We sell home-cleaning appliances. Retailers ask us for a robot vacuum with mop pads, for flats with hard floors and some low carpet.

1. Volume: 200,000 a year. We mould and assemble small appliances. Our moulds open in a straight line, with side slides at most, and assembly is by hand with screwdrivers.
2. It must clean under furniture that stands 110 mm off the floor. Its body must turn on the spot between chair legs 400 mm apart; soft bristles may touch them.
3. Mass: no more than 4 kg, ready to run.
4. Suction of 4,000 Pa, and room for 0.25 litre of dust. It must also fetch dust from along skirting boards.
5. It must mop a strip at least 240 mm wide in one pass, with no dry line, and scrub dried drips rather than only wipe. It carries 150 ml of water, which must not start to smell when left standing.
6. Speed: 0.3 m/s. It must cross door strips and rug edges 5 mm high.
7. It must find its way in dark rooms, stop at stairs and yield when it touches furniture.
8. Rating: 14.4 V, 55 W. One charge must last 1.8 hours of normal cleaning.
9. It must use our existing dock, which charges at 16.9 V and 1 A through two contacts 83 mm apart. The dock empties the robot through two openings of 48 x 23 mm, 136 mm apart and 166 mm behind the contacts. All of these meet the robot's underside 10 mm above the floor.
10. Without tools, the user must be able to empty the dust, fill the water, wash the pads and clear hair. A screwdriver may be needed to change the battery, which must pass IEC 62133-2.

## Design

**What the flat asks of it**

I design for a mass of 3.4 kg, so the floor carries 3.4 x 9.81 = 33 N. That weight has to give the wheels grip and also press on the pads. The hard cases are a 5 mm strip, a stair edge met at full speed, and a mop that drags while the robot drives.

**Round, with the wheels on its middle**

A square nose would reach further into corners. To turn between legs 400 mm apart, its front corners must stay within 200 mm of the centre. The two wheel wells with the roller between them already measure 285 mm, without shell or bumper, so the nose could reach 140 mm forward, and the caster's well needs 151 mm. So the body is round and the axle lies 2 mm behind its centre. The furthest hard point is the bumper's front, 176.5 mm from the axle's middle, so the robot turns in 353 mm.

From front to back come caster, battery, roller, dust bin and water tank, with the fan between bin and tank and partly over the tank. A brush on each side, 74 mm in radius, sweeps dust inward to a mouth 153 mm wide. Its tips reach about 10 mm beyond the bumper's side.

**Keeping grip while the pads press**

With rigid wheels, caster and pads would lift a tyre off any uneven floor. Each wheel therefore sits on an arm 51.9 mm long that can drop 27 mm. A spring pulls on a horn 22.8 mm above the pivot. For 12 N at the tyre it must pull 12 x 51.7 / 22.8 = 27 N. With the arms up, the two tyres then carry at least 24 N, and caster, roller and pads share at most the other 9 N, or 3.55 x 9.81 - 24 = 10.8 N with 150 ml of water. At full drop the spring is 13 mm shorter and presses less.

At the front, the worst strip case puts all 9.4 N on the caster; the water lies behind the axle. Its 12 mm radius meets a 5 mm edge at 54 degrees, which takes 9.4 x tan 54 = 13 N of push. The motors can give 2 x 0.5 Nm / 0.034 m = 29 N at their peak, but the tyres grip with only about 0.6 x 24 = 14 N. The margin is thin. Behind, the mop's skirt hangs 3.6 mm above the floor and must ride up the same edge. With all 10.8 N on it and a friction of 0.3, a ramp of 43 degrees would take 10.8 x tan (43 + 17) = 19 N, more than the tyres grip. So the ramp has 30 degrees, which takes 10.8 x tan (30 + 17) = 12 N. It starts 6.4 mm above the floor and runs right down to the skirt's lower edge, because a sharp strip can catch on even 1 mm of upright wall.

**One gear train for four drives**

Wheels and side brushes need slow shafts from small motors. Both use the same first stages of 4:1 and 4:1. A last stage of 3.5:1 serves the wheel and one of 2.5:1 the brush. The wheel motor's 5,300 rpm becomes 95 rpm, or 0.34 m/s on a 68 mm tyre. The brush turns at 4,600 / 40 = 115 rpm.

Acetal gears always mesh with PA6 ones, because unlike plastics wear less on each other. At the wheel's peak torque the last mesh carries 0.5 / 0.0147 = 34 N. On 4.1 mm of tooth that is 34 / (4.1 x 0.7 x 0.3) = 39 MPa, against about 65 MPa for acetal before fatigue, which is still to be worked out.

**A roller that rides on its bristles**

A fixed roller would either miss the floor or jam on a rug edge. This one hangs in a deck hinged 37 mm ahead of it. The deck floats 5 mm up and 2 mm down, and a ramp on the guard's front edge lifts it. Its motor rides along and turns the 38 mm roller at 7,900 / 6.27 = 1,260 rpm. The driving dog is a crowned square, so the roller can be swung out at one end.

**Air from the mouth to the dock**

A silicone bellows follows the deck and seals on the bin. Air then passes foam, a pleated filter and a bought 30 W blower rated at 4,000 Pa. Two rubber flaps close the bin's floor above the dock's openings. The robot's own suction pulls each one shut with 0.004 N/mm² x 35 x 15 mm = 2 N, and the dock's suction bends it open. No latch or motor is needed.

**Scrubbing without shaking the robot**

Two spinning discs are the usual answer. With the bin where it is, the space for them starts 70 mm behind the centre. There even a 400 mm body holds only two of about 117 mm, 234 mm in all, and they leave a line between them. Two flat pads fill the space better: together they measure 273 mm. The split between them slants by 19.5 degrees, so no strip of floor passes along it.

The pads move 2 mm back and forth at 2,400 strokes a minute. Each 100 g that moves needs 0.1 x 251² x 0.001 = 6.3 N, which one plate alone would pass to a 33 N robot. Two eccentrics on one shaft drive the plates against each other, so most of this cancels. With 5 N on the pads and a friction of 0.5, the shaft needs 2.5 N x 1 mm = 0.0025 Nm. The motor is rated at 0.004 Nm.

A pump feeds four drip holes through a channel that forks twice, so each way is equally long. An electrolysis cell in the tank treats the water, but only while the mop runs.

**Seeing stairs, chairs and the way home**

A camera fails in a dark room, so a bought laser scanner looks out between body and cap. It raises the height from 79 to 97 mm, which still fits.

Four infrared sensors look down. When the caster trails, the front pair lies 26 mm ahead of its contact with the floor. Braking from 0.34 m/s at 14 N / 3.55 kg takes 15 mm, which leaves 11 mm, or about 32 ms, to notice the edge. The bumper yields 3.5 mm. Its posts sit in vees, so a push from the side also moves it back into its light sensors.

**Made 200,000 times**

At this volume nearly all plastic pieces are injection moulded: ABS for the body, PC-ABS for the wheel and roller gearboxes, PC for the clear bin. Body walls are 2.5 mm, and most tall faces along the pull have draft. Side openings such as the exhaust slots need slides. Foam seals and pads are die cut, and the brass charging plates are stamped. Motors, fan, scanner, pump and battery are bought as tested units.

**Leads, assembly and upkeep**

Leads plug in round the main board's edge. Charging plates, scanner, wheels and fan each have a pin count of their own. Pump and side brushes use a wider pitch. So do the bumper and wall sensors: at the finer pitch their plugs would fit the cliff sensors' sockets, and a swap can hide a stair. The wall sensor's plug and socket are black, the bumper sensors' white. The two-pin plugs of roller, mop, speaker and drop switches fit one another's sockets further off, so each has the colour of its own socket: red, blue, yellow and black. Leads to arms, deck and scanner have slack.

The chassis is filled from above, after the underside's small parts. The top, with its scanner plugged in, closes on eight screws from below. Bumper, battery, roller, guard, brushes and mop follow.

The bin lifts out under the lid, the mop slides out behind, and the pads peel off. Two finger latches free the roller's guard.

**Check against the brief**

- Height and turning: met, 97 mm of 110 mm and 353 mm of 400 mm. The bristles reach further and bend.
- Mass: the target is 3.4 kg, or 3.55 kg with 150 ml of water, against 4 kg; the pieces are still to be summed.
- Suction: the blower is rated at 4,000 Pa, so losses leave less at the mouth. Leakage is to be tested; a stronger blower may be needed.
- Dust and water: met, about 0.33 and 0.2 litre of inside space for 0.25 and 0.15 litre.
- Skirting boards: the brushes reach them; pick-up is to be tested.
- Mopping: width met, 273 mm against 240 mm. Scrubbing, smell and the water's spread to the pads' ends are to be tested; the cell first needs a supply that stays on when the mop is off.
- Speed: met, 0.34 m/s against 0.3 m/s. To climb the 5 mm strip from a standstill, the tyres need a friction of tan 31.5 = 0.61 and have about 0.6, so they need a grippier tread or a larger radius. The strip takes 13 N at the caster and 12 N at the mop's skirt, of the 14 N with which the tyres grip. That leaves little to spare; caster, ramp and the pads' upright front edge, which meets the strip next, are to be tested; that edge may need a bevel.
- Dark rooms, stairs and touch: provided for; the 32 ms is to be tested. After reversing, the caster leads and only 9 mm are left, so the robot must start slowly. Furniture edges 85 to 97 mm up escape scanner and bumper: the cap needs a switch. No sensor looks down behind, so the robot may reverse only over floor that it has just crossed.
- Run time: missed at full power. The pack holds 14.4 x 5.2 = 75 Wh, which lasts 1.4 hours at 55 W. For 1.8 hours the average must stay below 41 W, with the fan turned down. Both this and the 55 W ceiling are to be tested. In normal cleaning the controller holds the fan to about 30 - (55 - 41) = 16 W, which costs suction: will the buyer take 4,000 Pa at full power only?
- Dock: contacts 83 mm apart and openings 136 mm apart, 166 mm behind them, match. At 1 A a charge takes more than five hours.
- Upkeep: met without tools; the battery door has two screws. The pack's certificate is still to be obtained.
- Assembly: screwdrivers aren't enough, as tank and base cover are welded and bearings pressed in. Can the buyer's plant do that?

Three points stay open. The pads don't lift, so the user slides the mop out before carpets are cleaned. A worn electrolysis cell means a new tank, because the tank is welded. Will the buyer take these two? The hub screw, the side brushes' snap and the open lid's stop still need life tests.

design.py (build123d, millimetres) builds the pieces and their assembly, and ends with product, the parts list, where each made piece names the folder of its shop programs. Its other words: bodies: what moves as one, the first standing still; joins: how the copies of a body hold; joints: a tree, each at 0 in the pose drawn; stops: copies that meet at the end of a range; loops: pins that close a linkage; couples: gears, screws, belts and cables; followers: pushed along until they touch; rolls: how it runs on the floor; springs: their two ends; cables: drawn only; order: each copy with the way it comes from, and how far; show: about six seconds of the product at work; along: threaded on before the wire is fixed; bends: pressed aside as the other moves; limbs: a latch, tab or flap that bends as part of its piece; yearly: how many are made in a year; spec: the ratings, loads, sizes and flows of such a product; drives: what moves each axis. Part 1 of 5:

FILE: design.py
"""Round robot vacuum with laser scanner, two side brushes and a split vibrating mop. It drives toward -y; +x is its left."""
import math
from functools import cache

from build123d import *


# ---------------------------------------------------------------- mouldings and screws
WALL, THIN = 2.5, 2  # of the body, and of the smaller mouldings
DRAFT = 0.6
PILOT, CLEAR, BOSS = 2.05, 2.9, 5.4  # for thread-forming screws 2.6
SMALL_PILOT, SMALL_CLEAR, SMALL_BOSS = 1.75, 2.5, 4.6  # for thread-forming screws 2.2
HEAD_ROOM, HEAD_DEPTH = 4.6, 1.8  # counterbore for the head of a 2.2 screw
SIDES = {"left": 1, "right": -1}

# ---------------------------------------------------------------- body
BELLY = 10
FLOOR = BELLY + WALL
RAISED_FLOOR = FLOOR + WALL  # over battery door and base cover
LEDGE = 20  # underside of the shoulder round the belly
LEDGE_TOP = LEDGE + WALL
BELLY_R, BELLY_Y = 145.5, 3.5  # the flat of the belly, and its centre
FRONT_R, REAR_R = 161, 169
SHELL_TOP, COVER_UNDER, TOP, HEIGHT = 74, 76.5, 79, 97
CEILING = SHELL_TOP - WALL
COVER_R = 165.8
TOWERS = [(76.5, -123), (155, 10.5), (112.3, 47)]
SEAT_TOWER = (76, 140)  # above the tank
TOWER_BORE, TOWER_TOP = 6.3, 60
FRONT_CLIFF, FRONT_CLIFF_TURN, SIDE_CLIFF = (34.5, -143.3), 13.5, (148.5, -14.7)
CLIFF_L, CLIFF_W, CLIFF_FACE, CLIFF_ROOF = 18.5, 8, 17.5, 26
CLIFF_LENS_X, CLIFF_PANE = 4.3, 2.5  # the two windows, and how deep they lie
CLIFF_T, CLIFF_LEAD_X, CLIFF_EYE_X = 1, 2.3, 5.4  # its board; emitter and receiver stand outside their lenses, so that their axes cross on the floor
CHARGE_AT, CHARGE_L, CHARGE_W, CHARGE_T = (41.5, -120.8), 25, 8, 0.4
CHARGE_TAB_W, CHARGE_FOLD, CHARGE_BEND = 3, 1.8, 0.4
CHARGE_Z = BELLY - 0.4
PORT = (44, 92, 34, 57)  # x from, to, y from, to
DOOR_X, DOOR_FRONT, DOOR_BACK = 69.5, -106, -50.2
DOOR_SCREW, DOOR_TAB_X = (48.5, -55.8), 45
GRIP_X, GRIP_FRONT, GRIP_TOP, GRIP_CHAMFER = 31.2, -57.6, 16, 3.2
BAY = (-68, 68, -100.2, -61.8)  # battery bay
BAY_TOP, PACK_SOCKET = 50, (23, 37, -86, -76)  # the pack presses on a socket in the bay's roof
CELL_D, PACK_L = 18.4, 134.8  # 18650 cells, two by two by two
BAY_Y, PACK_KEY = (BAY[2] + BAY[3]) / 2, (8, 3, 2)  # a groove in one end of the pack lets it in one way only: offset, width, depth
BASE_STEM_X, BASE_FRONT = 39, 24
NOZZLES, NOZZLE_Y = (27, 66), 78
WATER_IN, BRANCH_Y, CHANNEL_W, CHANNEL_DEPTH = (58, 83), 73.5, 2, 0.9
MOP_CONTACT, CONTACT_D, CONTACT_FLANGE = (88, 93), 3, (4.2, 1)

# ---------------------------------------------------------------- bumper
BUMPER_R, BUMPER_END, BUMPER_FOOT, BUMPER_TRAVEL = 174.5, -7.5, 19.7, 3.5
BUMPER_CURL, BUMPER_END_X, BUMPER_LIP_R = -26, 170, 156  # its ends turn inward
STRIP_IN, STRIP_OUT, STRIP_UNDER = 159, 172.4, 16.7
STRIP_TAB_ANGLE, STRIP_TAB_W, STRIP_TAB_L = 25, 9, 1.2
STRIP_SCREW_R, STRIP_SCREW_ANGLES = 167.5, (18, 55, 85.3)  # from straight ahead
FLAG = (157.5, -33)  # guide post and sensor flag
FLAG_W, FLAG_L, GUIDE_D = 1.6, 4, 4.6
BUMPER_SWAY, GUIDE_FLANK = 2.5, 35  # each post sits in a vee, so that a push from the side also moves it back
BUMPER_STOP_X = 76  # ribs that take a knock
BEAM_Y, BEAM_GAP = -29.7, 8
BEAM_SCREW = (148.3, BEAM_Y)
WINDOW_X, WINDOW_Z = 43, (53, 68)
WALL_SENSOR = (-150.5, -41)
WALL_SENSOR_Z = 42
BUFFER_X, BUFFER_SEAT, BUFFER_L, BUFFER_D, BUFFER_WIRE = 63, -138, 19, 6, 0.4  # the bumper's springs
BUFFER_Z = LEDGE_TOP + BUFFER_D / 2 + 0.1

# ---------------------------------------------------------------- caster
CASTER_Y, CASTER_WELL, CASTER_ROOF = -125.5, 47, 30
CASTER_R, CASTER_RIM, CASTER_TRAIL, CASTER_D, CASTER_W = 20.8, 26.8, 8.5, 24, 20
CASTER_SLOT_TOP, CASTER_THROAT, STEM_D, STEM_L, STEM_HEAD_D, STEM_HEAD_H = 25, 2.82, 4, 27, 7, 1.3
SLEEVE_TOP, FINGER_TOP, STEM_BEAD_Z, STEM_GROOVE = 41, 51, 49, (3.25, 1.9)  # four fingers on the stem's sleeve snap into its groove

# ---------------------------------------------------------------- gearing, all: (module, teeth, shift)
PRESSURE_ANGLE, THINNING = 20, 0.09  # teeth are thinned by this share of the module
PINION, FIRST_WHEEL = (0.5, 12, 0.3), (0.5, 48, -0.3)
FIRST_PINION, SECOND_WHEEL = (0.6, 12, 0.3), (0.6, 48, -0.3)
SECOND_PINION, WHEEL_GEAR, BRUSH_GEAR = (0.7, 12, 0.3), (0.7, 42, -0.3), (0.7, 30, -0.3)
ROLLER_PINION, MIDDLE_WHEEL = (0.7, 15, 0.3), (0.7, 47, -0.3)
MIDDLE_PINION, ROLLER_GEAR = (0.7, 14, 0.3), (0.7, 28, -0.3)
SQUARE, SQUARE_L = 4.9, 9  # on the roller's gear, for its dog
DOG, DOG_CROWN, DOG_LAND, DOG_L, ROLLER_TILT = 10, 7, 2, 10.7, 11.5  # the dog is a crowned square, so that the roller can be swung out
CASE_WALL, CASE_RIM, CASE_TOP = 1.6, 13.1, 14.7  # heights in the wheel and side brush gearboxes
PINION_Z, FIRST_Z, SECOND_Z, OUTPUT_Z = (9.8, 12.9), (10, 12.6), (6.6, 9.6), (2.1, 6.2)  # faces of their wheels
ROLLER_PINION_Z, MIDDLE_Z, ROLLER_GEAR_Z = (10.6, 14.6), (11.1, 14.4), (6.7, 10.7)
GEAR_PIN, GEAR_PIN_L, GEAR_BORE, PIN_SEAT = 2, 14, 2.15, 1.98
FIRST_PIN_Z, SECOND_PIN_Z = 0.7, -0.6
HEX, HEX_NECK, NECK_Z = 5.5, 4.6, (14.8, 16.5)  # across the flats of the output shafts; a side brush snaps into the neck
BEARING_BORE, BEARING_D, BEARING_W = 7, 14, 5  # ball bearing 687
BUSH_BORE, BUSH_D, BUSH_L = 7, 10, 5  # sintered bush, ISO 2795
MOTOR_SCREW, SMALL_PITCH, LARGE_PITCH = 2.5, 17, 16
WHEEL_MOTOR_L, SIDE_MOTOR_L, ROLLER_MOTOR_L, MOP_MOTOR_L, SCANNER_MOTOR_L = 30.8, 19.5, 37.8, 25, 12.3

# ---------------------------------------------------------------- drive wheels
TRACK, AXLE_Y, TYRE_D, TYRE_W, HUB_D, HUB_W, TREAD_PITCHES = 231, 2, 68, 18, 60, 16, 28
ARM_X, ARM_TILT, ARM_SWING = 125.3, 4.4, 32  # on a flat floor the arms rest on their upper stops
ARM_NOSE_R, ARM_WAIST_R, ARM_END_R, SLEEVE_D, TRUNNION_D, SADDLE_PLAY = 15, 17.3, 17.5, 27.6, 8, 0.2
HORN_L, HORN_LEAN, HORN_ROOT_R, HORN_TIP_R = 24, 18, 6, 3.2
WELL_IN, SLOT_OUT, WELL_OUT = 105, 125.6, 142.3
WELL_NOSE, WELL_FRONT, WELL_BACK, SLOT_BACK = -65.6, -48.5, 20.8, 41.7
HOUSING_WALL, SHOULDER = 1.8, 56.5
HOUSING_SCREWS = [(125, -72), (133, 27.2)]
SPRING_X, SPRING_D, SPRING_WIRE, SPRING_POST_Y = 138.5, 7, 0.9, 14
DROP_SWITCH, DROP_FREE, DROP_TRAVEL = (130.5, -54.9, 59.95), 12.5, 10.5
TRIP_R, TRIP_ANGLE, TRIP_D = 16.5, 148, 2.6  # a finger on the arm presses the switch in the last fifth of the drop

# ---------------------------------------------------------------- side brushes
BRUSH_AT, BRUSH_TURN, BRUSH_R = (108.5, -90), -99, 74
BRUSH_HUB_D, BRUSH_HUB_LOW, BRUSH_HUB_TOP, FELT_T = 22, 6, 17.5, 1.5
BRUSH_ARM_R, BRUSH_ARM_W = 35.5, 4.6
BRUSH_LINE = [(0, 10), (7, 10), (29, 3.2), (BRUSH_R, 0.7)]  # middle of arm and tuft: radius, height
DISH_R, DISH_FLAT_R, DISH_TOP = 44, 22, 16.5
SIDE_CASE_Z, SIDE_TURNS, SIDE_EARS = 24, (220, 115, -5), [(-33.6, -6.9), (15.6, 5.7)]
SIDE_EAR_T = 2

# ---------------------------------------------------------------- roller deck
ROLLER_Y, ROLLER_D, CORE_D, CORE_WALL, CORE_L = -24, 38, 20, 1.5, 150
ROW_COUNT, ROW_TWIST, ROW_TURN, TUFT_PITCH = 6, 40, -100, 3.1
CHAMBER_X, HOOD_R, HOOD_WALL, DECK_FOOT, DECK_END = 77.7, 20.2, 1.8, 8, 79.5
DECK_OPENING = (-98.5, 98.5, -50, 20)
DECK_PIVOT, DECK_ARM_X, DECK_BAR_D = (-61, 21), 77, 4
DECK_SINK, DECK_FLOAT = 3, 7.8  # on a flat floor the deck rides on its bristles, between its stops
CAP_X, CAP_SPAN = 82.5, 10.6  # pivot caps
CAP_Z = DECK_PIVOT[1] + DECK_BAR_D / 2 + 0.1
THROAT_X, THROAT_Z, THROAT_END = 30.5, (22.5, 39.5), 4
DECK_SCREWS = [(-18.4, 15.4), (24.5, -8.3)]  # from the roller's axis
TRAIN_TURN, ROLLER_CASE_RIM, ROLLER_CASE_TOP = 45, 15, 16.8
ROLLER_COVER_SCREWS = [(14.7, 19.6), (14.7, -19.6), (49.6, 0)]  # along and across the train
STOP_Y, STOP_X = (6, 9), 101.8
END_CAP, END_CAP_L = 10, 8
GUARD = (-97.5, 97.5, -49, 17.3)
GUARD_UNDER, GUARD_WALL, GUARD_STEP, GUARD_CHAMFER = 4.4, 1.6, 6.4, (3, 1.2)
GUARD_RAMP, GUARD_LIP = 5, 11  # the ramp on which it rides over a sill starts at the belly
MOUTH = (-76.6, 76.6, -39, -8.4)
GUARD_WIRES, GUARD_WIRE_D, GUARD_WIRE_Z = (15.5, 46.5), 0.8, 6.9
GUARD_WIRE_FOOT, GUARD_WIRE_L, GUARD_WIRE_LEG, GUARD_WIRE_BEND = -41, 38, 1.4, 1
LATCH_X, LATCH_W, LATCH_WINDOW = 54.5, 9, (11, -42.4)  # width and back of the guard's windows for the two latches
LATCH_ROOT, LATCH_BARB, LUG_Y, LUG_Z, LUG_GRIP = 24, 0.7, 3.4, 10.4, 1.5  # the guard hinges on two lugs behind
BLADE_SCREWS, BLADE_SCREW_Y, BLADE_UNDER = (-64.4, 0, 64.4), 7.3, 3.6
LIP_T, LIP_BACK, LIP_LOW, LIP_BEAD = 0.8, -1, 0.6, 1

BIN = (-94, 94, 23.4, 67)
BIN_WALL, BIN_TOP = 2.2, 71
BIN_CORNERS = (3, 16)  # in front and behind: turned round, it does not enter its well
BIN_Y = (BIN[2] + BIN[3]) / 2
CATCH_W, CATCH_Z, HOOK_X = 8, 59, (96.3, 97.8)  # the two hooks of the bin's lid
BIN_PORT = (49, 84, 38, 53)
FLAP_STUDS = [(88.5, 39), (88.5, 52)]
INLET_FLAP, INLET_FLAP_T, INLET_HINGE_Z, INLET_STUDS, INLET_SWING = (-31, 31, 22, 49), 0.8, 42, [(-20, 46), (0, 46), (20, 46)], 60
BELLOWS_START, FOLD_PITCH, FOLD_DEPTH, FOLD_WALL = -0.9, 1.8, 4, 1.35
BULKHEAD, WELL_GROW, WELL_BACK_FOOT = (20.4, 22), 3, 47  # the well in which the bin stands
FILTER_X, FILTER_Z, FILTER_T, FILTER_RIM = 45, (RAISED_FLOOR + BIN_WALL, RAISED_FLOOR + BIN_WALL + 30), 10, 4
FILTER_BACK, FOAM_T = BIN[3] - BIN_WALL - 1.85, 3
OUTLET_X, OUTLET_Z = 41, (21, 42.5)
DUCT_X, DUCT_FRONT, DUCT_BACK, DUCT_FOOT, DUCT_TOP = 47, 69.2, 119.3, RAISED_FLOOR + 1, 46
DUCT_SCREW, DUCT_BOSS_TOP = (50.5, 90), 20
FAN_AT, FAN_FOOT, FAN_TOP, FAN_INLET, FAN_EAR_Z = (0, 105), 48, 68.5, 22, 55
FAN_SCREWS = [(-39, 88), (39, 88), (30, 136)]
FAN_OUTLET, FAN_OUTLET_Y, FAN_OUTLET_Z = (-38, -17), 153, (49, 63)
VENT_X, VENT_Z = (17, 58), (51, 55, 59, 63)

# ---------------------------------------------------------------- top
TURRET_Y, TURRET_R, COLLAR_R, TURRET_SKIRT = -75, 38, 44, 90
TURRET_POST_R, TURRET_POST_ANGLES = 34.4, (90, 210, 330)
TURRET_POST, TURRET_SOCKET = (6, 5.2, 1.5), 1  # the posts stand in sockets, which take a knock off their screws
SCANNER_R, SCANNER_BASE, SCANNER_EAR_R, SCANNER_EAR_ANGLES = 30, (64.5, 68), 47, (35, 145, 235, 305)
SCANNER_MOTOR_Y, BELT_Z, BELT_D, HEAD_PULLEY_R, MOTOR_PULLEY_R = 45, 70, 1.5, 28, 4.5
KEY_AT, KEY_D, KEY_SKIRT = (62, -60), 13.4, 9
HINGE_Y, HINGE_X, HINGE_W, HINGE_PIN, LID_SWING = -72.2, 96, 6, 2.4, 100
TAIL_X, TAIL_L, TAIL_TIP, TAIL_ROOT, TAIL_FIN, TAIL_FINS = (109, 126), 15, 7, 9, 1.7, 5  # the open lid's stop
COVER_SCREWS = [(-92, -88), (92, -88), (0, -138)]
SPEAKER_AT = (-80, 100)
MAGNET_AT, MAGNET_D, MAGNET_T, MAGNET_GAP = (0, 156), 6, 2, 0.3  # two magnets keep the lid shut with about 4 N
BOARD_Z, BOARD_T = 56.5, 1.6
BOARD_OUTLINE = [(-70, -53), (-70, -118), (-40, -146), (40, -146), (70, -118), (70, -53)]
BOARD_SCREWS = [(-52, -94), (52, -94), (-46, -68), (46, -68)]
BOARD_HOLE, BOARD_TOP = 2.7, BOARD_Z + BOARD_T
# Plugs round the main board: pins, the middle of the mouth at the board's edge, the way that it faces.
# Charging plates, scanner, wheels and fan each have a pin count of their own, so that their leads can't be swapped
PLUGS = {
    "battery": (3, (57.5, -129.7), -47),
    "charge": (4, (-55, -132), -133),
    "wall sensor": (3, (-62.6, -124.9), -133),
    "roller": (2, (22, -53), 90),
    "pump": (2, (32, -53), 90),
    "mop": (2, (42, -53), 90),
    "scanner": (5, (-25, -53), 90),
    "fan": (7, (-40.5, -53), 90),
    "speaker": (2, (-53, -53), 90),
    **{f"{hand} {name}": (pins, (side * x, y), way if side > 0 else 180 - way) for hand, side in SIDES.items() for name, pins, x, y, way in (
        ("wheel", 6, 70, -75, 0), ("drop switch", 2, 70, -86.2, 0), ("side cliff", 3, 70, -93.7, 0), ("bumper sensor", 3, 70, -103.1, 0), ("brush", 2, 70, -112.3, 0), ("front cliff", 3, 46, -140.4, -47))},
}
RECEIVER, RECEIVER_WINDOW = (18, -135), (14.5, 35)  # a dock receiver on each side looks out through a window of its own
VH_PITCH, VH_SETBACK, VH_HOLE = 3.96, 13.4, 1.7  # pins of the JST VH battery plug
BUMPER_PLUGS = ("left bumper sensor", "right bumper sensor")
EH_PLUGS, EH_PITCH, EH_SETBACK = ("pump", "left brush", "right brush", "wall sensor", *BUMPER_PLUGS), 2.5, 6.7  # JST EH: the two-pin sockets on the battery's rail take no other lead, and bumper and wall sensors don't fit the cliff sensors' sockets
PH_PLUGS = [name for name in PLUGS if name not in ("battery", *EH_PLUGS)]

# ---------------------------------------------------------------- tank and mop
SEAT_X, SEAT_FRONT, SEAT_TOP = 125, 70, 41
TONGUE_X, TONGUE_BACK = 98, 122
TANK_FOOT, TANK_RIM, TANK_WALL, TANK_R = 9.7, 38.5, 2.2, 168.4
TANK_LID_TOP = TANK_RIM + THIN
RAIL_Y, TANK_LEDGE = (73, 93), (54, 66, 127)  # the tank hangs on two rails in front, and on two ledges level with its centre of mass
VALVE = (112, 17)  # x and height
FILLER, FILLER_D, FILLER_SQUEEZE = (-112.8, 92), 12, 0.12
FILLER_TAB, FILLER_HOLLOW, FILLER_TETHER = 15.5, 17.5, -14.5  # from its middle
CELL_AT, CELL_TURN, CELL_PITCH, CELL_Z = (92, 122), -42, 8, 16  # the electrolysis cell plugs into two sockets on the carrier
PUMP_AT, PUMP_TURN, PUMP_EAR, PUMP_EAR_Z = (70, 97), -42, 14.5, 20
TANK_LATCH_X, TANK_LATCH_ROOF, TANK_CATCH = 9, 46.8, (157, 165.3)
LATCH_LEAF, LATCH_CATCH, LATCH_KNEE, KNEE_ROOF = 2, 2.3, 144, 45
LATCH_FOOT, LATCH_FOOT_Z = (130, 136), TANK_LID_TOP - 0.6
CARRIER_X, CARRIER_FRONT, CARRIER_R, CARRIER_UNDER, CARRIER_SKIRT = 139.5, 64.5, 175.8, 7.9, 3.6
PAD_X, PAD_FRONT, PAD_R, PAD_BACK, PAD_T, TAPE_T = 136.3, 71.6, 172, 168, 3, 1
SPLIT_AT, SPLIT_TURN, SPLIT_GAP = (-14.1, 138), 19.5, 1.4
PLATE_T = 2
PLATE_Z = PAD_T + TAPE_T
PLATE_POSTS, CARRIER_SCREWS = [(112.8, 91), (46, 134)], [(111, 108.5), (46, 148)]  # the posts only hold the plates up
PLATE_PINS, PLATE_PIN_D, PLATE_PIN_L = [(6.5, -58), (6.5, 24)], 3, 5  # they guide the plates on the line of the drive: along the crank and along the split
GROOVE_DEPTH, MOP_WIRE = 0.9, 0.8  # the mop's wires are potted in grooves in the carrier's top
GASKET_W, GASKET_T, GASKET_SEAT = 2, 1, 0.7  # between the dry chamber and the carrier
MOP_RAMP = 30  # its slope; on it the mop rides over a sill
RIM_NOTCH = (10.3, 6, 2)  # in the carrier's front rim, at the split: place, width, depth
THROW, YOKE_U, MOP_MOTOR_U, MOP_MOTOR_FLATS = 1, 4.1, 9, 15.1
ECCENTRIC_BORE, ECCENTRIC_SEAT, SHAFT_FLAT = 2.05, BEARING_BORE - 0.05, 0.7  # the flat times the two eccentrics
CRANK_Z, PLATE_PIN_Z = TANK_FOOT + MOP_MOTOR_FLATS / 2, TANK_FOOT - PLATE_PIN_L


# ================================================================ sketches and features
def polar(radius, angle, centre=(0, 0)):
    return centre[0] + radius * math.cos(math.radians(angle)), centre[1] + radius * math.sin(math.radians(angle))


def turned(point, angle):
    return polar(math.hypot(*point), math.degrees(math.atan2(point[1], point[0])) + angle)


def both(*points):
    """The points and their mirror images on the right side."""
    return [(side * x, y) for x, y in points for side in (1, -1)]


def rect(x0, x1, y0, y1, radius=0, grow=0):
    with BuildSketch() as sketch:
        with Locations(((x0 + x1) / 2, (y0 + y1) / 2)):
            Rectangle(abs(x1 - x0) + 2 * grow, abs(y1 - y0) + 2 * grow)
        if radius:
            fillet(sketch.vertices(), radius + grow)
    return sketch.sketch


def tile(centre, length, width, radius=0, turn=0):
    return Pos(*centre) * Rot(0, 0, turn) * rect(-length / 2, length / 2, -width / 2, width / 2, radius)


def disc(diameter, *centres):
    with BuildSketch() as sketch:
        with Locations(*(centres or [(0, 0)])):
            Circle(diameter / 2)
    return sketch.sketch


def hexagon(flats):
    with BuildSketch() as sketch:
        RegularPolygon(flats / 2, 6, major_radius=False)
    return sketch.sketch


def rounded(shape, *corners):
    """The sketch with the corner nearest each (x, y, radius) rounded."""
    with BuildSketch() as sketch:
        add(shape)
        for x, y, radius in corners:
            fillet(sketch.vertices().sort_by_distance((x, y, 0))[0], radius)
    return sketch.sketch


def outline(*corners):
    """A polygon through (x, y) or (x, y, radius)."""
    with BuildSketch() as sketch:
        Polygon(*[corner[:2] for corner in corners], align=None)
    return rounded(sketch.sketch, *[corner for corner in corners if len(corner) > 2])


def symmetric(*corners):
    """A polygon from its left half."""
    return outline(*corners, *[(-corner[0], *corner[1:]) for corner in reversed(corners)])


def hull(*circles):
    """The outline of a band drawn counter-clockwise round circles (x, y, radius)."""
    pairs = list(zip(circles, circles[1:] + circles[:1]))
    normals = [math.degrees(math.atan2(b[1] - a[1], b[0] - a[0]) - math.acos((a[2] - b[2]) / math.dist(a[:2], b[:2]))) for a, b in pairs]
    with BuildSketch() as sketch:
        with BuildLine():
            for (a, b), before, normal in zip(pairs, normals[-1:] + normals, normals):
                ThreePointArc(*[polar(a[2], before + share * ((normal - before) % 360), a) for share in (0, 0.5, 1)])
                Line(polar(a[2], normal, a), polar(b[2], normal, b))
        make_face()
    return sketch.sketch


def channel(width, *points):
    """A groove with round ends along the points."""
    legs = [hull((*a, width / 2), (*b, width / 2)) for a, b in zip(points, points[1:])]
    return legs[0] + legs[1:] if legs[1:] else legs[0]


def pair(shape):
    """The sketch and its mirror image."""
    return [shape, shape.mirror(Plane.YZ)]


def prism(shapes, start, end, draft=0, plane=Plane.XY):
    """Sketches extruded from start to end along the plane's normal: true size at start, narrower toward end by the draft."""
    solids = []
    for shape in shapes if isinstance(shapes, list) else [shapes]:
        for face in shape.faces():
            solid = Solid.extrude(face.moved(Pos(0, 0, start)), (0, 0, end - start))
            if draft:
                flanks = [flank for flank in solid.faces() if abs(flank.normal_at().Z) < 0.5]
                solid = solid.draft(flanks, Plane((0, 0, start), z_dir=(0, 0, end - start)), draft)
            solids.append(solid.moved(plane.location))
    return solids


def spun(*corners, at=(0, 0)):
    """A section through (radius, z) or (radius, z, corner radius), revolved about z."""
    return Pos(*at) * Solid.revolve((Plane.XZ * outline(*corners)).face(), 360, Axis.Z)


def pad(*feature, **words):
    add(prism(*feature, **words))


def pocket(*feature, **words):
    add(prism(*feature, **words), mode=Mode.SUBTRACT)


def cored(centres, mouth, floor, pilot=PILOT):
    """Holes for thread-forming screws, drafted and with a lead-in."""
    radius, narrow = pilot / 2, pilot / 2 - abs(floor - mouth) * math.tan(math.radians(DRAFT))
    pin = spun((0, mouth), (radius + 0.3, mouth), (radius, mouth + math.copysign(0.3, floor - mouth)), (narrow, floor), (0, floor))
    return [Pos(*centre) * pin for centre in centres]


def pilots(*holes):
    add(cored(*holes), mode=Mode.SUBTRACT)


def other_hand(part):
    with BuildPart() as mirrored:
        add(part.mirror(Plane.YZ))
    return mirrored.part


def gear(module, teeth, shift):
    """Involute teeth, the first on +x."""
    pressure = math.radians(PRESSURE_ANGLE)
    pitch = module * teeth / 2
    base, tip, root = pitch * math.cos(pressure), pitch + module * (1 + shift), pitch - module * (1.25 - shift)
    half = (math.pi / 2 + 2 * shift * math.tan(pressure) - THINNING) / teeth + math.tan(pressure) - pressure
    low = max(base, root)
    flank = [(r, math.degrees(half - math.tan(math.acos(base / r)) + math.acos(base / r))) for r in (low, (low + tip) / 2, tip)]
    step, foot = 360 / teeth, flank[0][1]
    with BuildLine() as tooth:
        for way in (-1, 1):
            ThreePointArc(*[polar(r, way * a) for r, a in flank])
            if root < base:
                Line(polar(root, way * foot), polar(base, way * foot))
        Line(polar(tip, -flank[2][1]), polar(tip, flank[2][1]))
        Line(polar(root, foot), polar(root, step - foot))
    return Face(Wire([edge.rotate(Axis.Z, k * step) for k in range(teeth) for edge in tooth.edges()]))


def centres(small, large):
    return small[0] * (small[1] + large[1]) / 2


def meshed(at, turn, teeth, other_at, other_teeth):
    """How far the other gear is turned when it meshes with this one."""
    line = math.degrees(math.atan2(other_at[1] - at[1], other_at[0] - at[0]))
    return line + 180 + 180 / other_teeth[1] - (turn - line) * teeth[1] / other_teeth[1]


# ================================================================ places that follow from the sizes
STAGE_1, STAGE_2 = centres(PINION, FIRST_WHEEL), centres(FIRST_PINION, SECOND_WHEEL)
ARM_FIRST, ARM_SECOND = (STAGE_1, 0), (STAGE_1 + STAGE_2, 0)
ARM_L = ARM_SECOND[0] + centres(SECOND_PINION, WHEEL_GEAR)
ARM_AXLE = (ARM_L, 0)
ARM_SCREWS = [(-11.3, 0), (42.3, 15.9), (42.3, -15.9)]
ARM_MOTOR_SCREWS = [(0, SMALL_PITCH / 2), (0, -SMALL_PITCH / 2)]
AXLE_Z = TYRE_D / 2
PIVOT_Y, PIVOT_Z = polar(ARM_L, 180 - ARM_TILT, (AXLE_Y, AXLE_Z))
HORN_TIP = polar(HORN_L, 90 + HORN_LEAN, (PIVOT_Y, PIVOT_Z))
SPRING_START = HORN_TIP[0] + 5.3
SPRING_L = SPRING_POST_Y - SPRING_START

SIDE_SECOND = polar(centres(SECOND_PINION, BRUSH_GEAR), SIDE_TURNS[0])
SIDE_FIRST = polar(STAGE_2, SIDE_TURNS[1], SIDE_SECOND)
SIDE_MOTOR = polar(STAGE_1, SIDE_TURNS[2], SIDE_FIRST)
SIDE_MOTOR_SCREWS = [polar(SMALL_PITCH / 2, SIDE_TURNS[2] + way, SIDE_MOTOR) for way in (90, -90)]
SIDE_POSTS = [(BRUSH_AT[0] + x, BRUSH_AT[1] + y) for x, y in SIDE_EARS]
SIDE_POST_TOP = SIDE_CASE_Z + CASE_RIM - SIDE_EAR_T

ROLLER_Z = ROLLER_D / 2
MIDDLE_AT = polar(centres(MIDDLE_PINION, ROLLER_GEAR), TRAIN_TURN)
ROLLER_MOTOR_AT = polar(centres(ROLLER_PINION, MIDDLE_WHEEL), TRAIN_TURN, MIDDLE_AT)
ROLLER_MOTOR_SCREWS = [polar(LARGE_PITCH / 2, TRAIN_TURN + way, ROLLER_MOTOR_AT) for way in (90, -90)]
ROLLER_LOBES = [turned(point, TRAIN_TURN) for point in ROLLER_COVER_SCREWS]
ROLLER_FRAME = Plane((DECK_END, ROLLER_Y, ROLLER_Z), x_dir=(0, 1, 0), z_dir=(1, 0, 0))
CAP_SCREWS = [(CAP_X, DECK_PIVOT[0] + way * CAP_SPAN / 2) for way in (-1, 1)]

STRIP_SCREWS = both(*[polar(STRIP_SCREW_R, angle - 90) for angle in STRIP_SCREW_ANGLES])
CLIFFS = [((side * x, y), side * turn) for (x, y), turn in ((FRONT_CLIFF, FRONT_CLIFF_TURN), (SIDE_CLIFF, 90)) for side in (1, -1)]
BATTERY_PINS = [polar(k * VH_PITCH, PLUGS["battery"][2] - 90, polar(-VH_SETBACK, PLUGS["battery"][2], PLUGS["battery"][1])) for k in (1, 0, -1)]
TAIL_STOP_Y = HINGE_Y + turned((-TAIL_L, -TAIL_TIP), LID_SWING)[0]
TURRET = (0, TURRET_Y)
TURRET_POSTS = [polar(TURRET_POST_R, angle, TURRET) for angle in TURRET_POST_ANGLES]
SCANNER_EARS = [polar(SCANNER_EAR_R, angle, TURRET) for angle in SCANNER_EAR_ANGLES]
PUMP_EARS = [polar(way * PUMP_EAR, PUMP_TURN, PUMP_AT) for way in (-1, 1)]
CELL_PINS = [polar(way * CELL_PITCH / 2, CELL_TURN, CELL_AT) for way in (1, -1)]
SPLIT = Plane((*SPLIT_AT, 0), x_dir=(*polar(1, SPLIT_TURN), 0), z_dir=(0, 0, 1))  # x along the crank, y along the split
CRANK = Plane((*SPLIT_AT, CRANK_Z), x_dir=SPLIT.y_dir, z_dir=SPLIT.x_dir)
ALONG_Y = Plane((0, 0, 0), x_dir=(-1, 0, 0), z_dir=(0, 1, 0))  # sketches in (-x, z), extruded along y
HOOD_FRONT = ROLLER_Y - HOOD_R - HOOD_WALL - 0.12  # at the deck's foot


# ================================================================ chassis
def plan(grow=0):
    """The body seen from above: smaller in front, where the bumper goes round it."""
    return disc(2 * (FRONT_R + grow)) + (disc(2 * (REAR_R + grow)) & symmetric((150, -5.3 - grow), (180, 4.5 - grow), (180, 180)))


def seat(grow=0):
    """The crescent in which the tank lies."""
    tongue = symmetric((TONGUE_X - grow, SEAT_FRONT - 10), (TONGUE_X - grow, 97.5 - 0.45 * grow, 12 - grow), (70.5 - 0.4 * grow, TONGUE_BACK - grow, 20 - grow))
    return rect(-SEAT_X, SEAT_X, SEAT_FRONT, 220, grow=grow) - tongue


def bin_plan(grow=0):
    return symmetric((BIN[1] + grow, BIN[2] - grow, max(BIN_CORNERS[0] + grow, 0.5)), (BIN[1] + grow, BIN[3] + grow, BIN_CORNERS[1] + grow))


def base_outline(grow=0):
    inner_x, inner_back = TONGUE_X - 4 + grow, TONGUE_BACK - 4 + grow
    return symmetric((BASE_STEM_X + grow, BASE_FRONT - grow, 1 + grow), (BASE_STEM_X + grow, SEAT_FRONT - grow), (inner_x, SEAT_FRONT - grow, 1 + grow), (inner_x, 95.7 + 0.45 * grow, 8 + grow), (69 + 0.4 * grow, inner_back, 16 + grow))


def dish(side, grow=0):
    return spun((0, 0), (DISH_R + 6, 0), (DISH_R + 6, BELLY - 2.4 + 1.1 * grow), (DISH_FLAT_R + 6, DISH_TOP + grow, 26), (0, DISH_TOP + grow), at=(side * BRUSH_AT[0], BRUSH_AT[1]))


def wheel_well(grow=0, front=WELL_NOSE):
    return outline((WELL_IN - grow, front - grow, 0.6 + grow), (WELL_OUT + grow, front - grow, 4 + grow), (WELL_OUT + grow, WELL_BACK + grow, 0.6 + grow), (SLOT_OUT + grow, WELL_BACK + grow), (SLOT_OUT + grow, SLOT_BACK + grow, 0.6 + grow), (WELL_IN - grow, SLOT_BACK + grow, 0.6 + grow))


@cache
def above_belly(grow):
    """All that lies above the underside, or above a face that runs through the floor at that depth."""
    below, thin = BELLY - 1, 0.8 * grow
    with BuildPart() as room:
        add(spun((0, BELLY + grow), (BELLY_R - 0.4 * grow, BELLY + grow, 4), (BELLY_R + LEDGE - BELLY - 0.4 * grow, LEDGE + grow), (200 + grow, LEDGE + grow), (200 + grow, 100 + grow), (0, 100 + grow), at=(0, BELLY_Y)))
        add([dish(side, grow) for side in SIDES.values()], mode=Mode.SUBTRACT)
        pocket(disc(BRUSH_HUB_D + 2 + 2 * grow, *both(BRUSH_AT)), below, DISH_TOP + WALL + grow, DRAFT)
        pocket(rect(-DOOR_X - 0.3, DOOR_X + 0.3, DOOR_FRONT - 0.3, DOOR_BACK + 5, 2.3, grow), below, FLOOR + grow)
        pocket(base_outline(0.2 + grow), below, FLOOR + grow)
        pocket(rect(*BAY, 3, thin), below, BAY_TOP + grow, DRAFT)
        pocket(rect(-GRIP_X - 2.2, GRIP_X + 2.2, BAY[3] - 1.4, DOOR_BACK + 4, 1, grow), below, GRIP_TOP + WALL + 0.2 + grow, DRAFT)
        pocket(disc(7.8 + 2 * thin, *both(DOOR_SCREW)), below, RAISED_FLOOR + grow, DRAFT)
        pocket(disc(CASTER_WELL + 2 * grow, (0, CASTER_Y)), below, CASTER_ROOF + grow, DRAFT)
        pocket(seat(grow), below, SEAT_TOP + grow, DRAFT)
        for front, roof in ((LATCH_FOOT[0] - 2, KNEE_ROOF), (LATCH_KNEE - 2.5, TANK_LATCH_ROOF)):
            pocket(rect(-TANK_LATCH_X - 1, TANK_LATCH_X + 1, front, 210, 1, grow), SEAT_TOP - 1, roof + grow, DRAFT)
        pocket(disc(TOWER_BORE + 2 * thin, *both(*TOWERS)), below, TOWER_TOP - WALL + grow, 0.5)
        pocket(disc(TOWER_BORE + 2 * thin, *both(SEAT_TOWER)), SEAT_TOP - 1, TOWER_TOP - WALL + grow, DRAFT)
        pocket([tile(at, CLIFF_L + 0.3 + 2 * thin, CLIFF_W + 0.3 + 2 * thin, 1 + thin, turn) for at, turn in CLIFFS], below, CLIFF_ROOF + grow, DRAFT)
    return room.part


def chassis_notches():
    """Cuts from above: a seat for each door tab, and the tops of the tank's rails and ledges."""
    top, (x0, x1, back) = TANK_RIM - 0.2, TANK_LEDGE
    return [
        *prism(pair(rect(DOOR_TAB_X - 5.3, DOOR_TAB_X + 5.3, DOOR_FRONT - 3.2, DOOR_FRONT + 3.5)), FLOOR, FLOOR + 5),
        *prism(pair(rect(TONGUE_X - 3, TONGUE_X + 3.2, *RAIL_Y)) + pair(rect(x0, x1, TONGUE_BACK - 4, back + 0.6)), top, SEAT_TOP + 5, -DRAFT),
    ]


def tank_ledges():
    """Each has a lead-in for the tank's lid."""
    top, (x0, x1, back) = TANK_RIM - 0.2, TANK_LEDGE
    section = outline((TONGUE_BACK - 1.5, top - 2.4), (back, top - 2.4), (back, top - 1), (back - 2, top), (TONGUE_BACK - 1.5, top))
    return [ledge for side in SIDES.values() for ledge in prism(section, side * x0, side * x1, plane=Plane.YZ)]


def stem_bore():
    """The caster's sleeve and fingers inside, below and above the crest of their bead."""
    radius, crest = STEM_D / 2 + 0.075, STEM_GROOVE[0] / 2 + 0.06
    below = spun((0, CASTER_ROOF - 1), (radius, CASTER_ROOF - 1), (radius, STEM_BEAD_Z - 0.9), (crest, STEM_BEAD_Z), (0, STEM_BEAD_Z), at=(0, CASTER_Y))
    above = spun((0, STEM_BEAD_Z), (crest, STEM_BEAD_Z), (crest, STEM_BEAD_Z + 0.3), (radius, STEM_BEAD_Z + 0.8), (radius, FINGER_TOP + 1), (0, FINGER_TOP + 1), at=(0, CASTER_Y))
    return [below, above]


def guide_window():
    """The springs press the bumper's post into its vee."""
    (x, y), half = FLAG, GUIDE_D / 2 + BUMPER_SWAY
    apex, back = y - GUIDE_D / 2 / math.cos(math.radians(GUIDE_FLANK)), y + GUIDE_D / 2 + BUMPER_TRAVEL + 0.4
    shoulder = apex + half * math.tan(math.radians(GUIDE_FLANK))
    return outline((x, apex, 1), (x + half, shoulder), (x + half, back, 1), (x - half, back, 1), (x - half, shoulder))


def socket_outline(grow=0):
    return rect(VALVE[0] - 5, VALVE[0] + 5, SEAT_FRONT - WALL - 7, SEAT_FRONT - WALL, 1, grow)


def valve_way(reach):
    return prism(disc(5.4, (-VALVE[0], VALVE[1])), SEAT_FRONT - WALL - 0.5, reach, plane=ALONG_Y)


def chassis_plan():
    x, y = FLAG
    return plan() + pair(outline((150, y - 6.5), (x + 1.5, y - 6.5, 1.5), (x + 6.8, y - 1.5, 1.5), (x + 6.8, y + 9, 1.5), (150, y + 9)))


def deck_opening():
    return prism(rect(*DECK_OPENING, 0.6), BELLY, LEDGE_TOP, -0.5)


def port_openings():
    return prism(pair(rect(*PORT, 0.5)), BELLY, RAISED_FLOOR, DRAFT)


def floor_openings():
    return [
        *deck_opening(),
        *port_openings(),
        *prism(pair(wheel_well(0, WELL_FRONT)), BELLY - 1, LEDGE_TOP + 1),
        *prism(disc(BUSH_D + 4, *both(BRUSH_AT)), DISH_TOP, LEDGE_TOP),
        *prism(disc(CLEAR, *both(*TOWERS, SEAT_TOWER)), TOWER_TOP - 3, TOWER_TOP + 1),
        *prism([tile(polar(CLIFF_LEAD_X, turn, at), 8.6, 5.6, 0.5, turn) for at, turn in CLIFFS], CLIFF_ROOF - 1, CLIFF_ROOF + WALL + 1),  # the plug passes
        *stem_bore(),
        *prism(disc(1.8, WATER_IN), FLOOR - 1, RAISED_FLOOR + 8),
        *prism(disc(CONTACT_D + 0.1, *both(MOP_CONTACT)), FLOOR - 1, RAISED_FLOOR + 4),
        *prism(rect(-TANK_LATCH_X - 0.3, TANK_LATCH_X + 0.3, *TANK_CATCH), TANK_LATCH_ROOF - 1, TANK_LATCH_ROOF + WALL + 1),
        *valve_way(SEAT_FRONT + 1),
        *prism(rect(*PACK_SOCKET, 0, 0.1), BAY_TOP, BAY_TOP + WALL),
        *prism(pair(guide_window()), LEDGE - 1, LEDGE_TOP + 1),
        *prism([tile(at, CHARGE_L + 6, CHARGE_W + 6, 2) - tile(at, CHARGE_L, CHARGE_W, 1.5) for at in both(CHARGE_AT)], BELLY - 1, BELLY + 0.5),  # a shallow frame round each charging plate
    ]


def chassis_seats():
    """Saddles, slots and screw holes."""
    seats = [
        *prism([tile((x + way * (CHARGE_L / 2 + 0.6), y), 1.2, CHARGE_TAB_W + 0.2) for x, y in both(CHARGE_AT) for way in (-1, 1)], BELLY - 1, FLOOR + 1),
        *prism(symmetric((THROAT_X, THROAT_Z[0], 3), (THROAT_X + 0.2, THROAT_Z[1] + 1)), BULKHEAD[0] - 1, BULKHEAD[1] + 1, plane=ALONG_Y),
        *prism(pair(rect(BUFFER_X - BUFFER_D / 2 - 0.2, BUFFER_X + BUFFER_D / 2 + 0.2, BUFFER_SEAT - 8, BUFFER_SEAT)), LEDGE_TOP, BUFFER_Z + 5, -0.5),
        *prism(disc(CONTACT_FLANGE[0] + 0.2, *both(MOP_CONTACT)), FLOOR, FLOOR + CONTACT_FLANGE[1]),
        *prism(rect(*PACK_SOCKET, 0, 2.1), BAY_TOP, BAY_TOP + 1),
        *prism(socket_outline(-0.05), FLOOR, FLOOR + 9, -0.5),
        *prism(tile(WALL_SENSOR, 6.05, 7.45), LEDGE_TOP, LEDGE_TOP + 7, -0.5),
        *prism([tile((0, CASTER_Y), 10, 1, 0, turn) for turn in (45, 135)], SLEEVE_TOP, FINGER_TOP + 1, -0.5),
        *cored(both(*HOUSING_SCREWS), PIVOT_Z, LEDGE_TOP),
        *cored(both(*SIDE_POSTS), SIDE_POST_TOP, LEDGE_TOP),
        *cored(both(*CAP_SCREWS), CAP_Z, DISH_TOP + 0.5, SMALL_PILOT),
        *cored(both(DOOR_SCREW), RAISED_FLOOR, RAISED_FLOOR + 6, SMALL_PILOT),
        *cored(BOARD_SCREWS, BOARD_Z, BAY_TOP + 1, SMALL_PILOT),
        *cored([*both(DUCT_SCREW), *PUMP_EARS], DUCT_BOSS_TOP, FLOOR + 1),
        *cored([FAN_SCREWS[2]], FAN_EAR_Z - 2, SEAT_TOP + WALL),
        *cored(both(BEAM_SCREW), LEDGE_TOP + 7, LEDGE_TOP, SMALL_PILOT),
    ]
    for side in SIDES.values():
        seats += prism(disc(SLEEVE_D + SADDLE_PLAY, (PIVOT_Y, PIVOT_Z)), side * (WELL_IN - 3), side * (WELL_IN + 1), plane=Plane.YZ)
        seats += prism(disc(TRUNNION_D + SADDLE_PLAY, (PIVOT_Y, PIVOT_Z)), side * (WELL_OUT - 1), side * (WELL_OUT + 3), plane=Plane.YZ)
        seats += prism(hull((*DECK_PIVOT, DECK_BAR_D / 2 + 0.1), (DECK_PIVOT[0], DECK_PIVOT[1] + 4, DECK_BAR_D / 2 + 0.2)), side * (DECK_ARM_X - 4.6), side * (CAP_X + 3), plane=Plane.YZ)
    return seats

@cache
def make_chassis():
    with BuildPart() as ribs:  # all that stands on the floor
        pad(pair(wheel_well(THIN) - wheel_well(0.3)), PIVOT_Z, BELLY, -0.5)
        pad(pair(rect(HOUSING_SCREWS[0][0] - 0.7, HOUSING_SCREWS[0][0] + 0.7, HOUSING_SCREWS[0][1], WELL_NOSE - 1)) + pair(rect(HOUSING_SCREWS[1][0] - 0.7, HOUSING_SCREWS[1][0] + 0.7, WELL_BACK + 1, HOUSING_SCREWS[1][1])), PIVOT_Z, BELLY, -DRAFT)
        pad(disc(BOSS, *both(*HOUSING_SCREWS)), PIVOT_Z, BELLY, -DRAFT)
        pad(disc(BOSS, *both(*SIDE_POSTS)), SIDE_POST_TOP, BELLY, -DRAFT)
        pad(pair(rect(CAP_X - 1.3, CAP_X + 1.3, CAP_SCREWS[0][1], CAP_SCREWS[1][1])) + pair(rect(DECK_ARM_X - 3.9, DECK_ARM_X - 1.8, DECK_PIVOT[0] - 4.5, DECK_PIVOT[0] + 4.5)), CAP_Z, BELLY, -DRAFT)
        pad(disc(SMALL_BOSS, *both(*CAP_SCREWS)), CAP_Z, BELLY, -DRAFT)
        pad((bin_plan(WELL_GROW) - bin_plan(BIN[2] - BULKHEAD[1])) & rect(-100, 100, 0, BIN[3] - 3), THROAT_Z[1], BELLY, -0.5)
        pad(pair(rect(44, 45.4, BULKHEAD[1] - 0.5, BIN[2] - 0.3)), THROAT_Z[1], BELLY, -0.5)  # the bin bears on these, and not on the bellows' lip
        pad(pair(rect(*PORT, 0.5, 1.6)), RAISED_FLOOR, BELLY)
        pad(disc(SMALL_BOSS, *both(DOOR_SCREW)), RAISED_FLOOR + 7, BELLY, -DRAFT)
        pad(disc(SMALL_BOSS + 1.4, *BOARD_SCREWS), BOARD_Z, BAY_TOP, -DRAFT)
        pad(disc(BOSS, *both(DUCT_SCREW), *PUMP_EARS), DUCT_BOSS_TOP, BELLY, -DRAFT)
        pad(disc(BOSS, FAN_SCREWS[2]), FAN_EAR_Z - 2, SEAT_TOP, -DRAFT)
        pad(disc(STEM_D + 4, (0, CASTER_Y)), SLEEVE_TOP, CASTER_ROOF, -DRAFT)
        pad(disc(STEM_D + 2.6, (0, CASTER_Y)), FINGER_TOP, SLEEVE_TOP, -DRAFT)
        pad(rect(-12, 12, CASTER_Y - 14, CASTER_Y - 12.4), BOARD_Z, CASTER_ROOF, -DRAFT)  # props the board's front
        pad(disc(3.6, WATER_IN), RAISED_FLOOR + 7, FLOOR, -DRAFT)
        pad(disc(6.4, *both(MOP_CONTACT)), RAISED_FLOOR + 3, FLOOR)
        pad(disc(SMALL_BOSS, *both(BEAM_SCREW)), LEDGE_TOP + 7, BELLY, -DRAFT)
        pad(pair(tile((BEAM_SCREW[0], BEAM_Y + 2.35), SMALL_BOSS - 0.2, 4.7)), CLIFF_ROOF + THIN, BELLY, -DRAFT)  # ties that boss to the cliff sensor's box
        pad(pair(tile((BUFFER_X, BUFFER_SEAT - 2), BUFFER_D + 3.8, 7.4, 0.8)), BUFFER_Z + BUFFER_D / 2, BELLY, -DRAFT)
        pad(tile(WALL_SENSOR, 9, 10.4), LEDGE_TOP + 6, BELLY, -DRAFT)
        pad(socket_outline(1.6), FLOOR + 7, BELLY, -0.5)
        add(above_belly(WALL / 2), mode=Mode.INTERSECT)
    with BuildPart() as chassis:
        add(above_belly(0))
        add(above_belly(WALL), mode=Mode.SUBTRACT)
        add(prism(chassis_plan(), LEDGE_TOP, TOWER_TOP + 1, 0.5)[0].fuse(*prism(chassis_plan(), 0, LEDGE_TOP)), mode=Mode.INTERSECT)
        add(ribs.part)
        pad(pair(rect(TONGUE_X - 1, TONGUE_X + 2.6, *RAIL_Y)), TANK_RIM, TANK_RIM - 2.4)
        pad(rect(PACK_L / 2 - PACK_KEY[2] + 0.6, BAY[1] + 1, BAY_Y + PACK_KEY[0] - 0.7, BAY_Y + PACK_KEY[0] + 0.7), DISH_TOP, BAY_TOP + 0.5, -0.5)  # keys the pack
        add(tank_ledges())
        add(chassis_notches() + floor_openings(), mode=Mode.SUBTRACT)
        add(chassis_seats(), mode=Mode.SUBTRACT)
    return chassis.part


def make_base_cover():
    with BuildPart() as cover:
        pad(base_outline(), BELLY, FLOOR)
        # the water channel forks twice, so that the way to each nozzle is as long
        fork = sum(NOZZLES) / 2
        branches = channel(CHANNEL_W, (0, BRANCH_Y), (fork, BRANCH_Y), (fork, NOZZLE_Y)) + channel(CHANNEL_W, *[(x, NOZZLE_Y) for x in NOZZLES])
        pocket(pair(branches) + [channel(CHANNEL_W, WATER_IN, (0, WATER_IN[1]), (0, BRANCH_Y))], FLOOR - CHANNEL_DEPTH, FLOOR)
        nozzles = both(*[(x, NOZZLE_Y) for x in NOZZLES])
        pocket(disc(1, *nozzles), BELLY, FLOOR)
        pocket(disc(6, *nozzles) - disc(3.6, *nozzles), BELLY, BELLY + 0.3)
        pocket(disc(2.6, *both(MOP_CONTACT)), BELLY, FLOOR)
    return cover.part


def door_grip():
    """Finger room in front of the guard, with a chamfer at its front."""
    section = outline((GRIP_FRONT - GRIP_CHAMFER, BELLY), (GRIP_FRONT, BELLY + GRIP_CHAMFER), (GRIP_FRONT + 0.2, GRIP_TOP), (DOOR_BACK + 3, GRIP_TOP), (DOOR_BACK + 3, BELLY))
    return [prism(rect(-GRIP_X, GRIP_X, GRIP_FRONT - 5, DOOR_BACK + 5), BELLY, GRIP_TOP, 3)[0] & prism(section, -DOOR_X, DOOR_X, plane=Plane.YZ)[0]]


def make_battery_door():
    with BuildPart() as door:
        pad(rect(-DOOR_X, DOOR_X, DOOR_FRONT, DOOR_BACK + 5, 2) & rect(-DOOR_X, DOOR_X, DOOR_FRONT, DOOR_BACK), BELLY, FLOOR)
        pad(rect(-GRIP_X - 1.8, GRIP_X + 1.8, GRIP_FRONT - 2.4, DOOR_BACK), FLOOR, GRIP_TOP + 1.8, 1)
        pad(disc(7.4, *both(DOOR_SCREW)), FLOOR, RAISED_FLOOR)
        pad(pair(rect(DOOR_TAB_X - 5, DOOR_TAB_X + 5, DOOR_FRONT - 2, DOOR_FRONT + 1)), FLOOR, FLOOR + 1.5)
        add(door_grip(), mode=Mode.SUBTRACT)
        pocket(disc(CASTER_WELL, (0, CASTER_Y)), BELLY, FLOOR)
        add([dish(side) for side in SIDES.values()], mode=Mode.SUBTRACT)
        pocket(disc(HEAD_ROOM + 0.6, *both(DOOR_SCREW)), BELLY, FLOOR + 0.6, 1)
        pocket(disc(SMALL_CLEAR, *both(DOOR_SCREW)), BELLY, RAISED_FLOOR)
    return door.part


def make_charging_plate(folded=True):
    """Its two tabs go through the floor and are folded over."""
    reach, outer, floor = CHARGE_L / 2, CHARGE_BEND + CHARGE_T, FLOOR - CHARGE_Z

    def bend(x, z, quarter):
        return (disc(2 * outer, (x, z)) - disc(2 * CHARGE_BEND, (x, z))) & quarter

    knee, unfolded = (reach + outer + CHARGE_BEND, floor - CHARGE_BEND), math.pi / 2 * (CHARGE_BEND + CHARGE_T / 2) + CHARGE_FOLD
    tab = bend(reach, outer, rect(reach, reach + outer, 0, outer)) + rect(reach + CHARGE_BEND, reach + outer, outer, knee[1] + (0 if folded else unfolded))
    if folded:
        tab += bend(*knee, rect(knee[0] - outer, knee[0], knee[1], knee[1] + outer)) + rect(knee[0], knee[0] + CHARGE_FOLD, floor, floor + CHARGE_T)
    with BuildPart() as plate:
        pad(tile((0, 0), CHARGE_L, CHARGE_W, 1.5), 0, CHARGE_T)
        pad(pair(tab), -CHARGE_TAB_W / 2, CHARGE_TAB_W / 2, plane=Plane.XZ)
    return plate.part


def make_cliff_holder():
    """Opaque: emitter and receiver have a chamber each, and the wall between them runs from the board to the face."""
    top, eyes = CLIFF_ROOF - CLIFF_T - CLIFF_FACE, both((CLIFF_LENS_X, 0))
    with BuildPart() as holder:
        pad(tile((0, 0), CLIFF_L - 0.1, CLIFF_W - 0.1, 1), 0, top, DRAFT)
        pocket([tile(eye, 7, 5.4, 0.8) for eye in eyes], 0, CLIFF_PANE, 8)
        pocket([tile(eye, 7.4, 5.6, 0.5) for eye in eyes], top, CLIFF_PANE, 1)
    return holder.part


def make_cliff_window():
    """A pane with a lens on its outer face."""
    with BuildPart() as window:
        pad(tile((0, 0), 7.1, 5.3, 0.6), 0, 1.2)
        with BuildSketch(Plane.XZ):
            with BuildLine():
                RadiusArc((0, -1), (2, 0), -2.5)
                Polyline((2, 0), (0, 0), (0, -1))
            make_face()
        revolve(axis=Axis.Z)
    return window.part


def make_cliff_board():
    with BuildPart() as board:
        pad(tile((0, 0), CLIFF_L - 0.5, CLIFF_W - 0.4, 1), 0, CLIFF_T)
    return board.part


def make_main_board():
    with BuildPart() as board:
        pad(outline(*BOARD_OUTLINE), 0, BOARD_T)
        pocket(disc(BOARD_HOLE, *BOARD_SCREWS), 0, BOARD_T)
        pocket(disc(VH_HOLE, *BATTERY_PINS), 0, BOARD_T)
    return board.part


# ================================================================ caster
STEM_NECK = [STEM_BEAD_Z - CASTER_SLOT_TOP - 0.1 + way * STEM_GROOVE[1] / 2 for way in (-1, 1)]


def axle_seat(start, end):
    return prism(disc(2.96, (CASTER_TRAIL, CASTER_D / 2)), start, end, plane=Plane.YZ)


def make_caster_fork():
    slot = CASTER_W / 2 + 1
    with BuildPart() as bowl:
        add(spun((0, 8.2), (18.5, 8.2, 9), (CASTER_R - 1.8, CASTER_RIM + 1), (0, CASTER_RIM + 1)))
        pocket(rect(-slot - 1.7, slot + 1.7, -8.2, 30, 1), 0, CASTER_RIM, DRAFT)
        pocket(rect(-slot - 3.4, slot + 3.4, CASTER_TRAIL - 3.3, CASTER_TRAIL + 3.3), 0, 16, DRAFT)
    with BuildPart() as fork:
        add(spun((0, 6.4), (CASTER_R - 0.5, 6.4, 10.8), (CASTER_R, CASTER_RIM), (0, CASTER_RIM)))
        add(bowl.part, mode=Mode.SUBTRACT)
        pad(disc(STEM_D + 4), CASTER_ROOF, CASTER_RIM - 1, -DRAFT)
        pocket(rect(-slot, slot, -6.5, 30, 0.6), 0, CASTER_SLOT_TOP, DRAFT)
        pocket(disc(STEM_D - 0.08), CASTER_SLOT_TOP - 1, CASTER_ROOF)  # grips the stem's knurl
        add(axle_seat(-CASTER_R, CASTER_R), mode=Mode.SUBTRACT)
        pocket(rect(-slot - 3, slot + 3, CASTER_TRAIL - CASTER_THROAT / 2, CASTER_TRAIL + CASTER_THROAT / 2), CASTER_D / 2, 0, -3)
    return fork.part


def make_caster_roller():
    radius, half = CASTER_D / 2, CASTER_W / 2
    with BuildPart() as roller:
        with BuildSketch(Plane.XZ):
            with BuildLine():
                ThreePointArc((radius - 2, -half), (radius, 0), (radius - 2, half))
                Polyline((radius - 2, half), (radius - 3.6, half), (radius - 3.8, 1), (3.5, 1), (3.3, half + 0.5), (1.72, half + 0.5), (1.6, 0), (1.72, -half - 0.5), (3.3, -half - 0.5), (3.5, -1), (radius - 3.8, -1), (radius - 3.6, -half), (radius - 2, -half))
            make_face()
        revolve(axis=Axis.Z)
    return roller.part


def make_caster_stem():
    shank = STEM_D / 2
    with BuildPart() as stem:
        add(spun((0, -STEM_HEAD_H), (STEM_HEAD_D / 2, -STEM_HEAD_H, 0.4), (STEM_HEAD_D / 2, 0), (shank, 0), (shank, STEM_L - 0.4), (shank - 0.4, STEM_L), (0, STEM_L)))
        pocket(disc(STEM_D + 1) - disc(STEM_GROOVE[0]), *STEM_NECK)
    return stem.part


# ================================================================ top shell, covers, turret
def shell_notches():
    """Gaps in the wall's foot, for the tank, its latch, the bumper's springs and the sensors at the bumper's ends."""
    return (prism(rect(-SEAT_X, SEAT_X, 100, 175, 0, WALL + 0.3), LEDGE_TOP - 1, SEAT_TOP + WALL, 0.5)
            + prism(rect(-TANK_LATCH_X, TANK_LATCH_X, 160, 175, 0, WALL + 1.3), SEAT_TOP, TANK_LATCH_ROOF + WALL + 0.2, 1)
            + prism(pair(tile((BUFFER_X, -150), BUFFER_D + 6, 20)), LEDGE_TOP - 1, BUFFER_Z + BUFFER_D / 2 + 0.3, 1)
            + prism(pair(rect(148, 170, -47, -22)), LEDGE_TOP - 1, WALL_SENSOR_Z + 8, 1))


def turret_posts(play=0):
    length, width, radius = TURRET_POST
    return [tile(at, length + play, width + play, radius, angle) for at, angle in zip(TURRET_POSTS, TURRET_POST_ANGLES)]


def hook_notches():
    """Room in the bin's well for the hooks of its lid."""
    return prism(pair(rect(BIN[1] - 1, HOOK_X[1] + 0.6, BIN_Y - CATCH_W, BIN_Y + CATCH_W)), THROAT_Z[1], SHELL_TOP, -0.5)
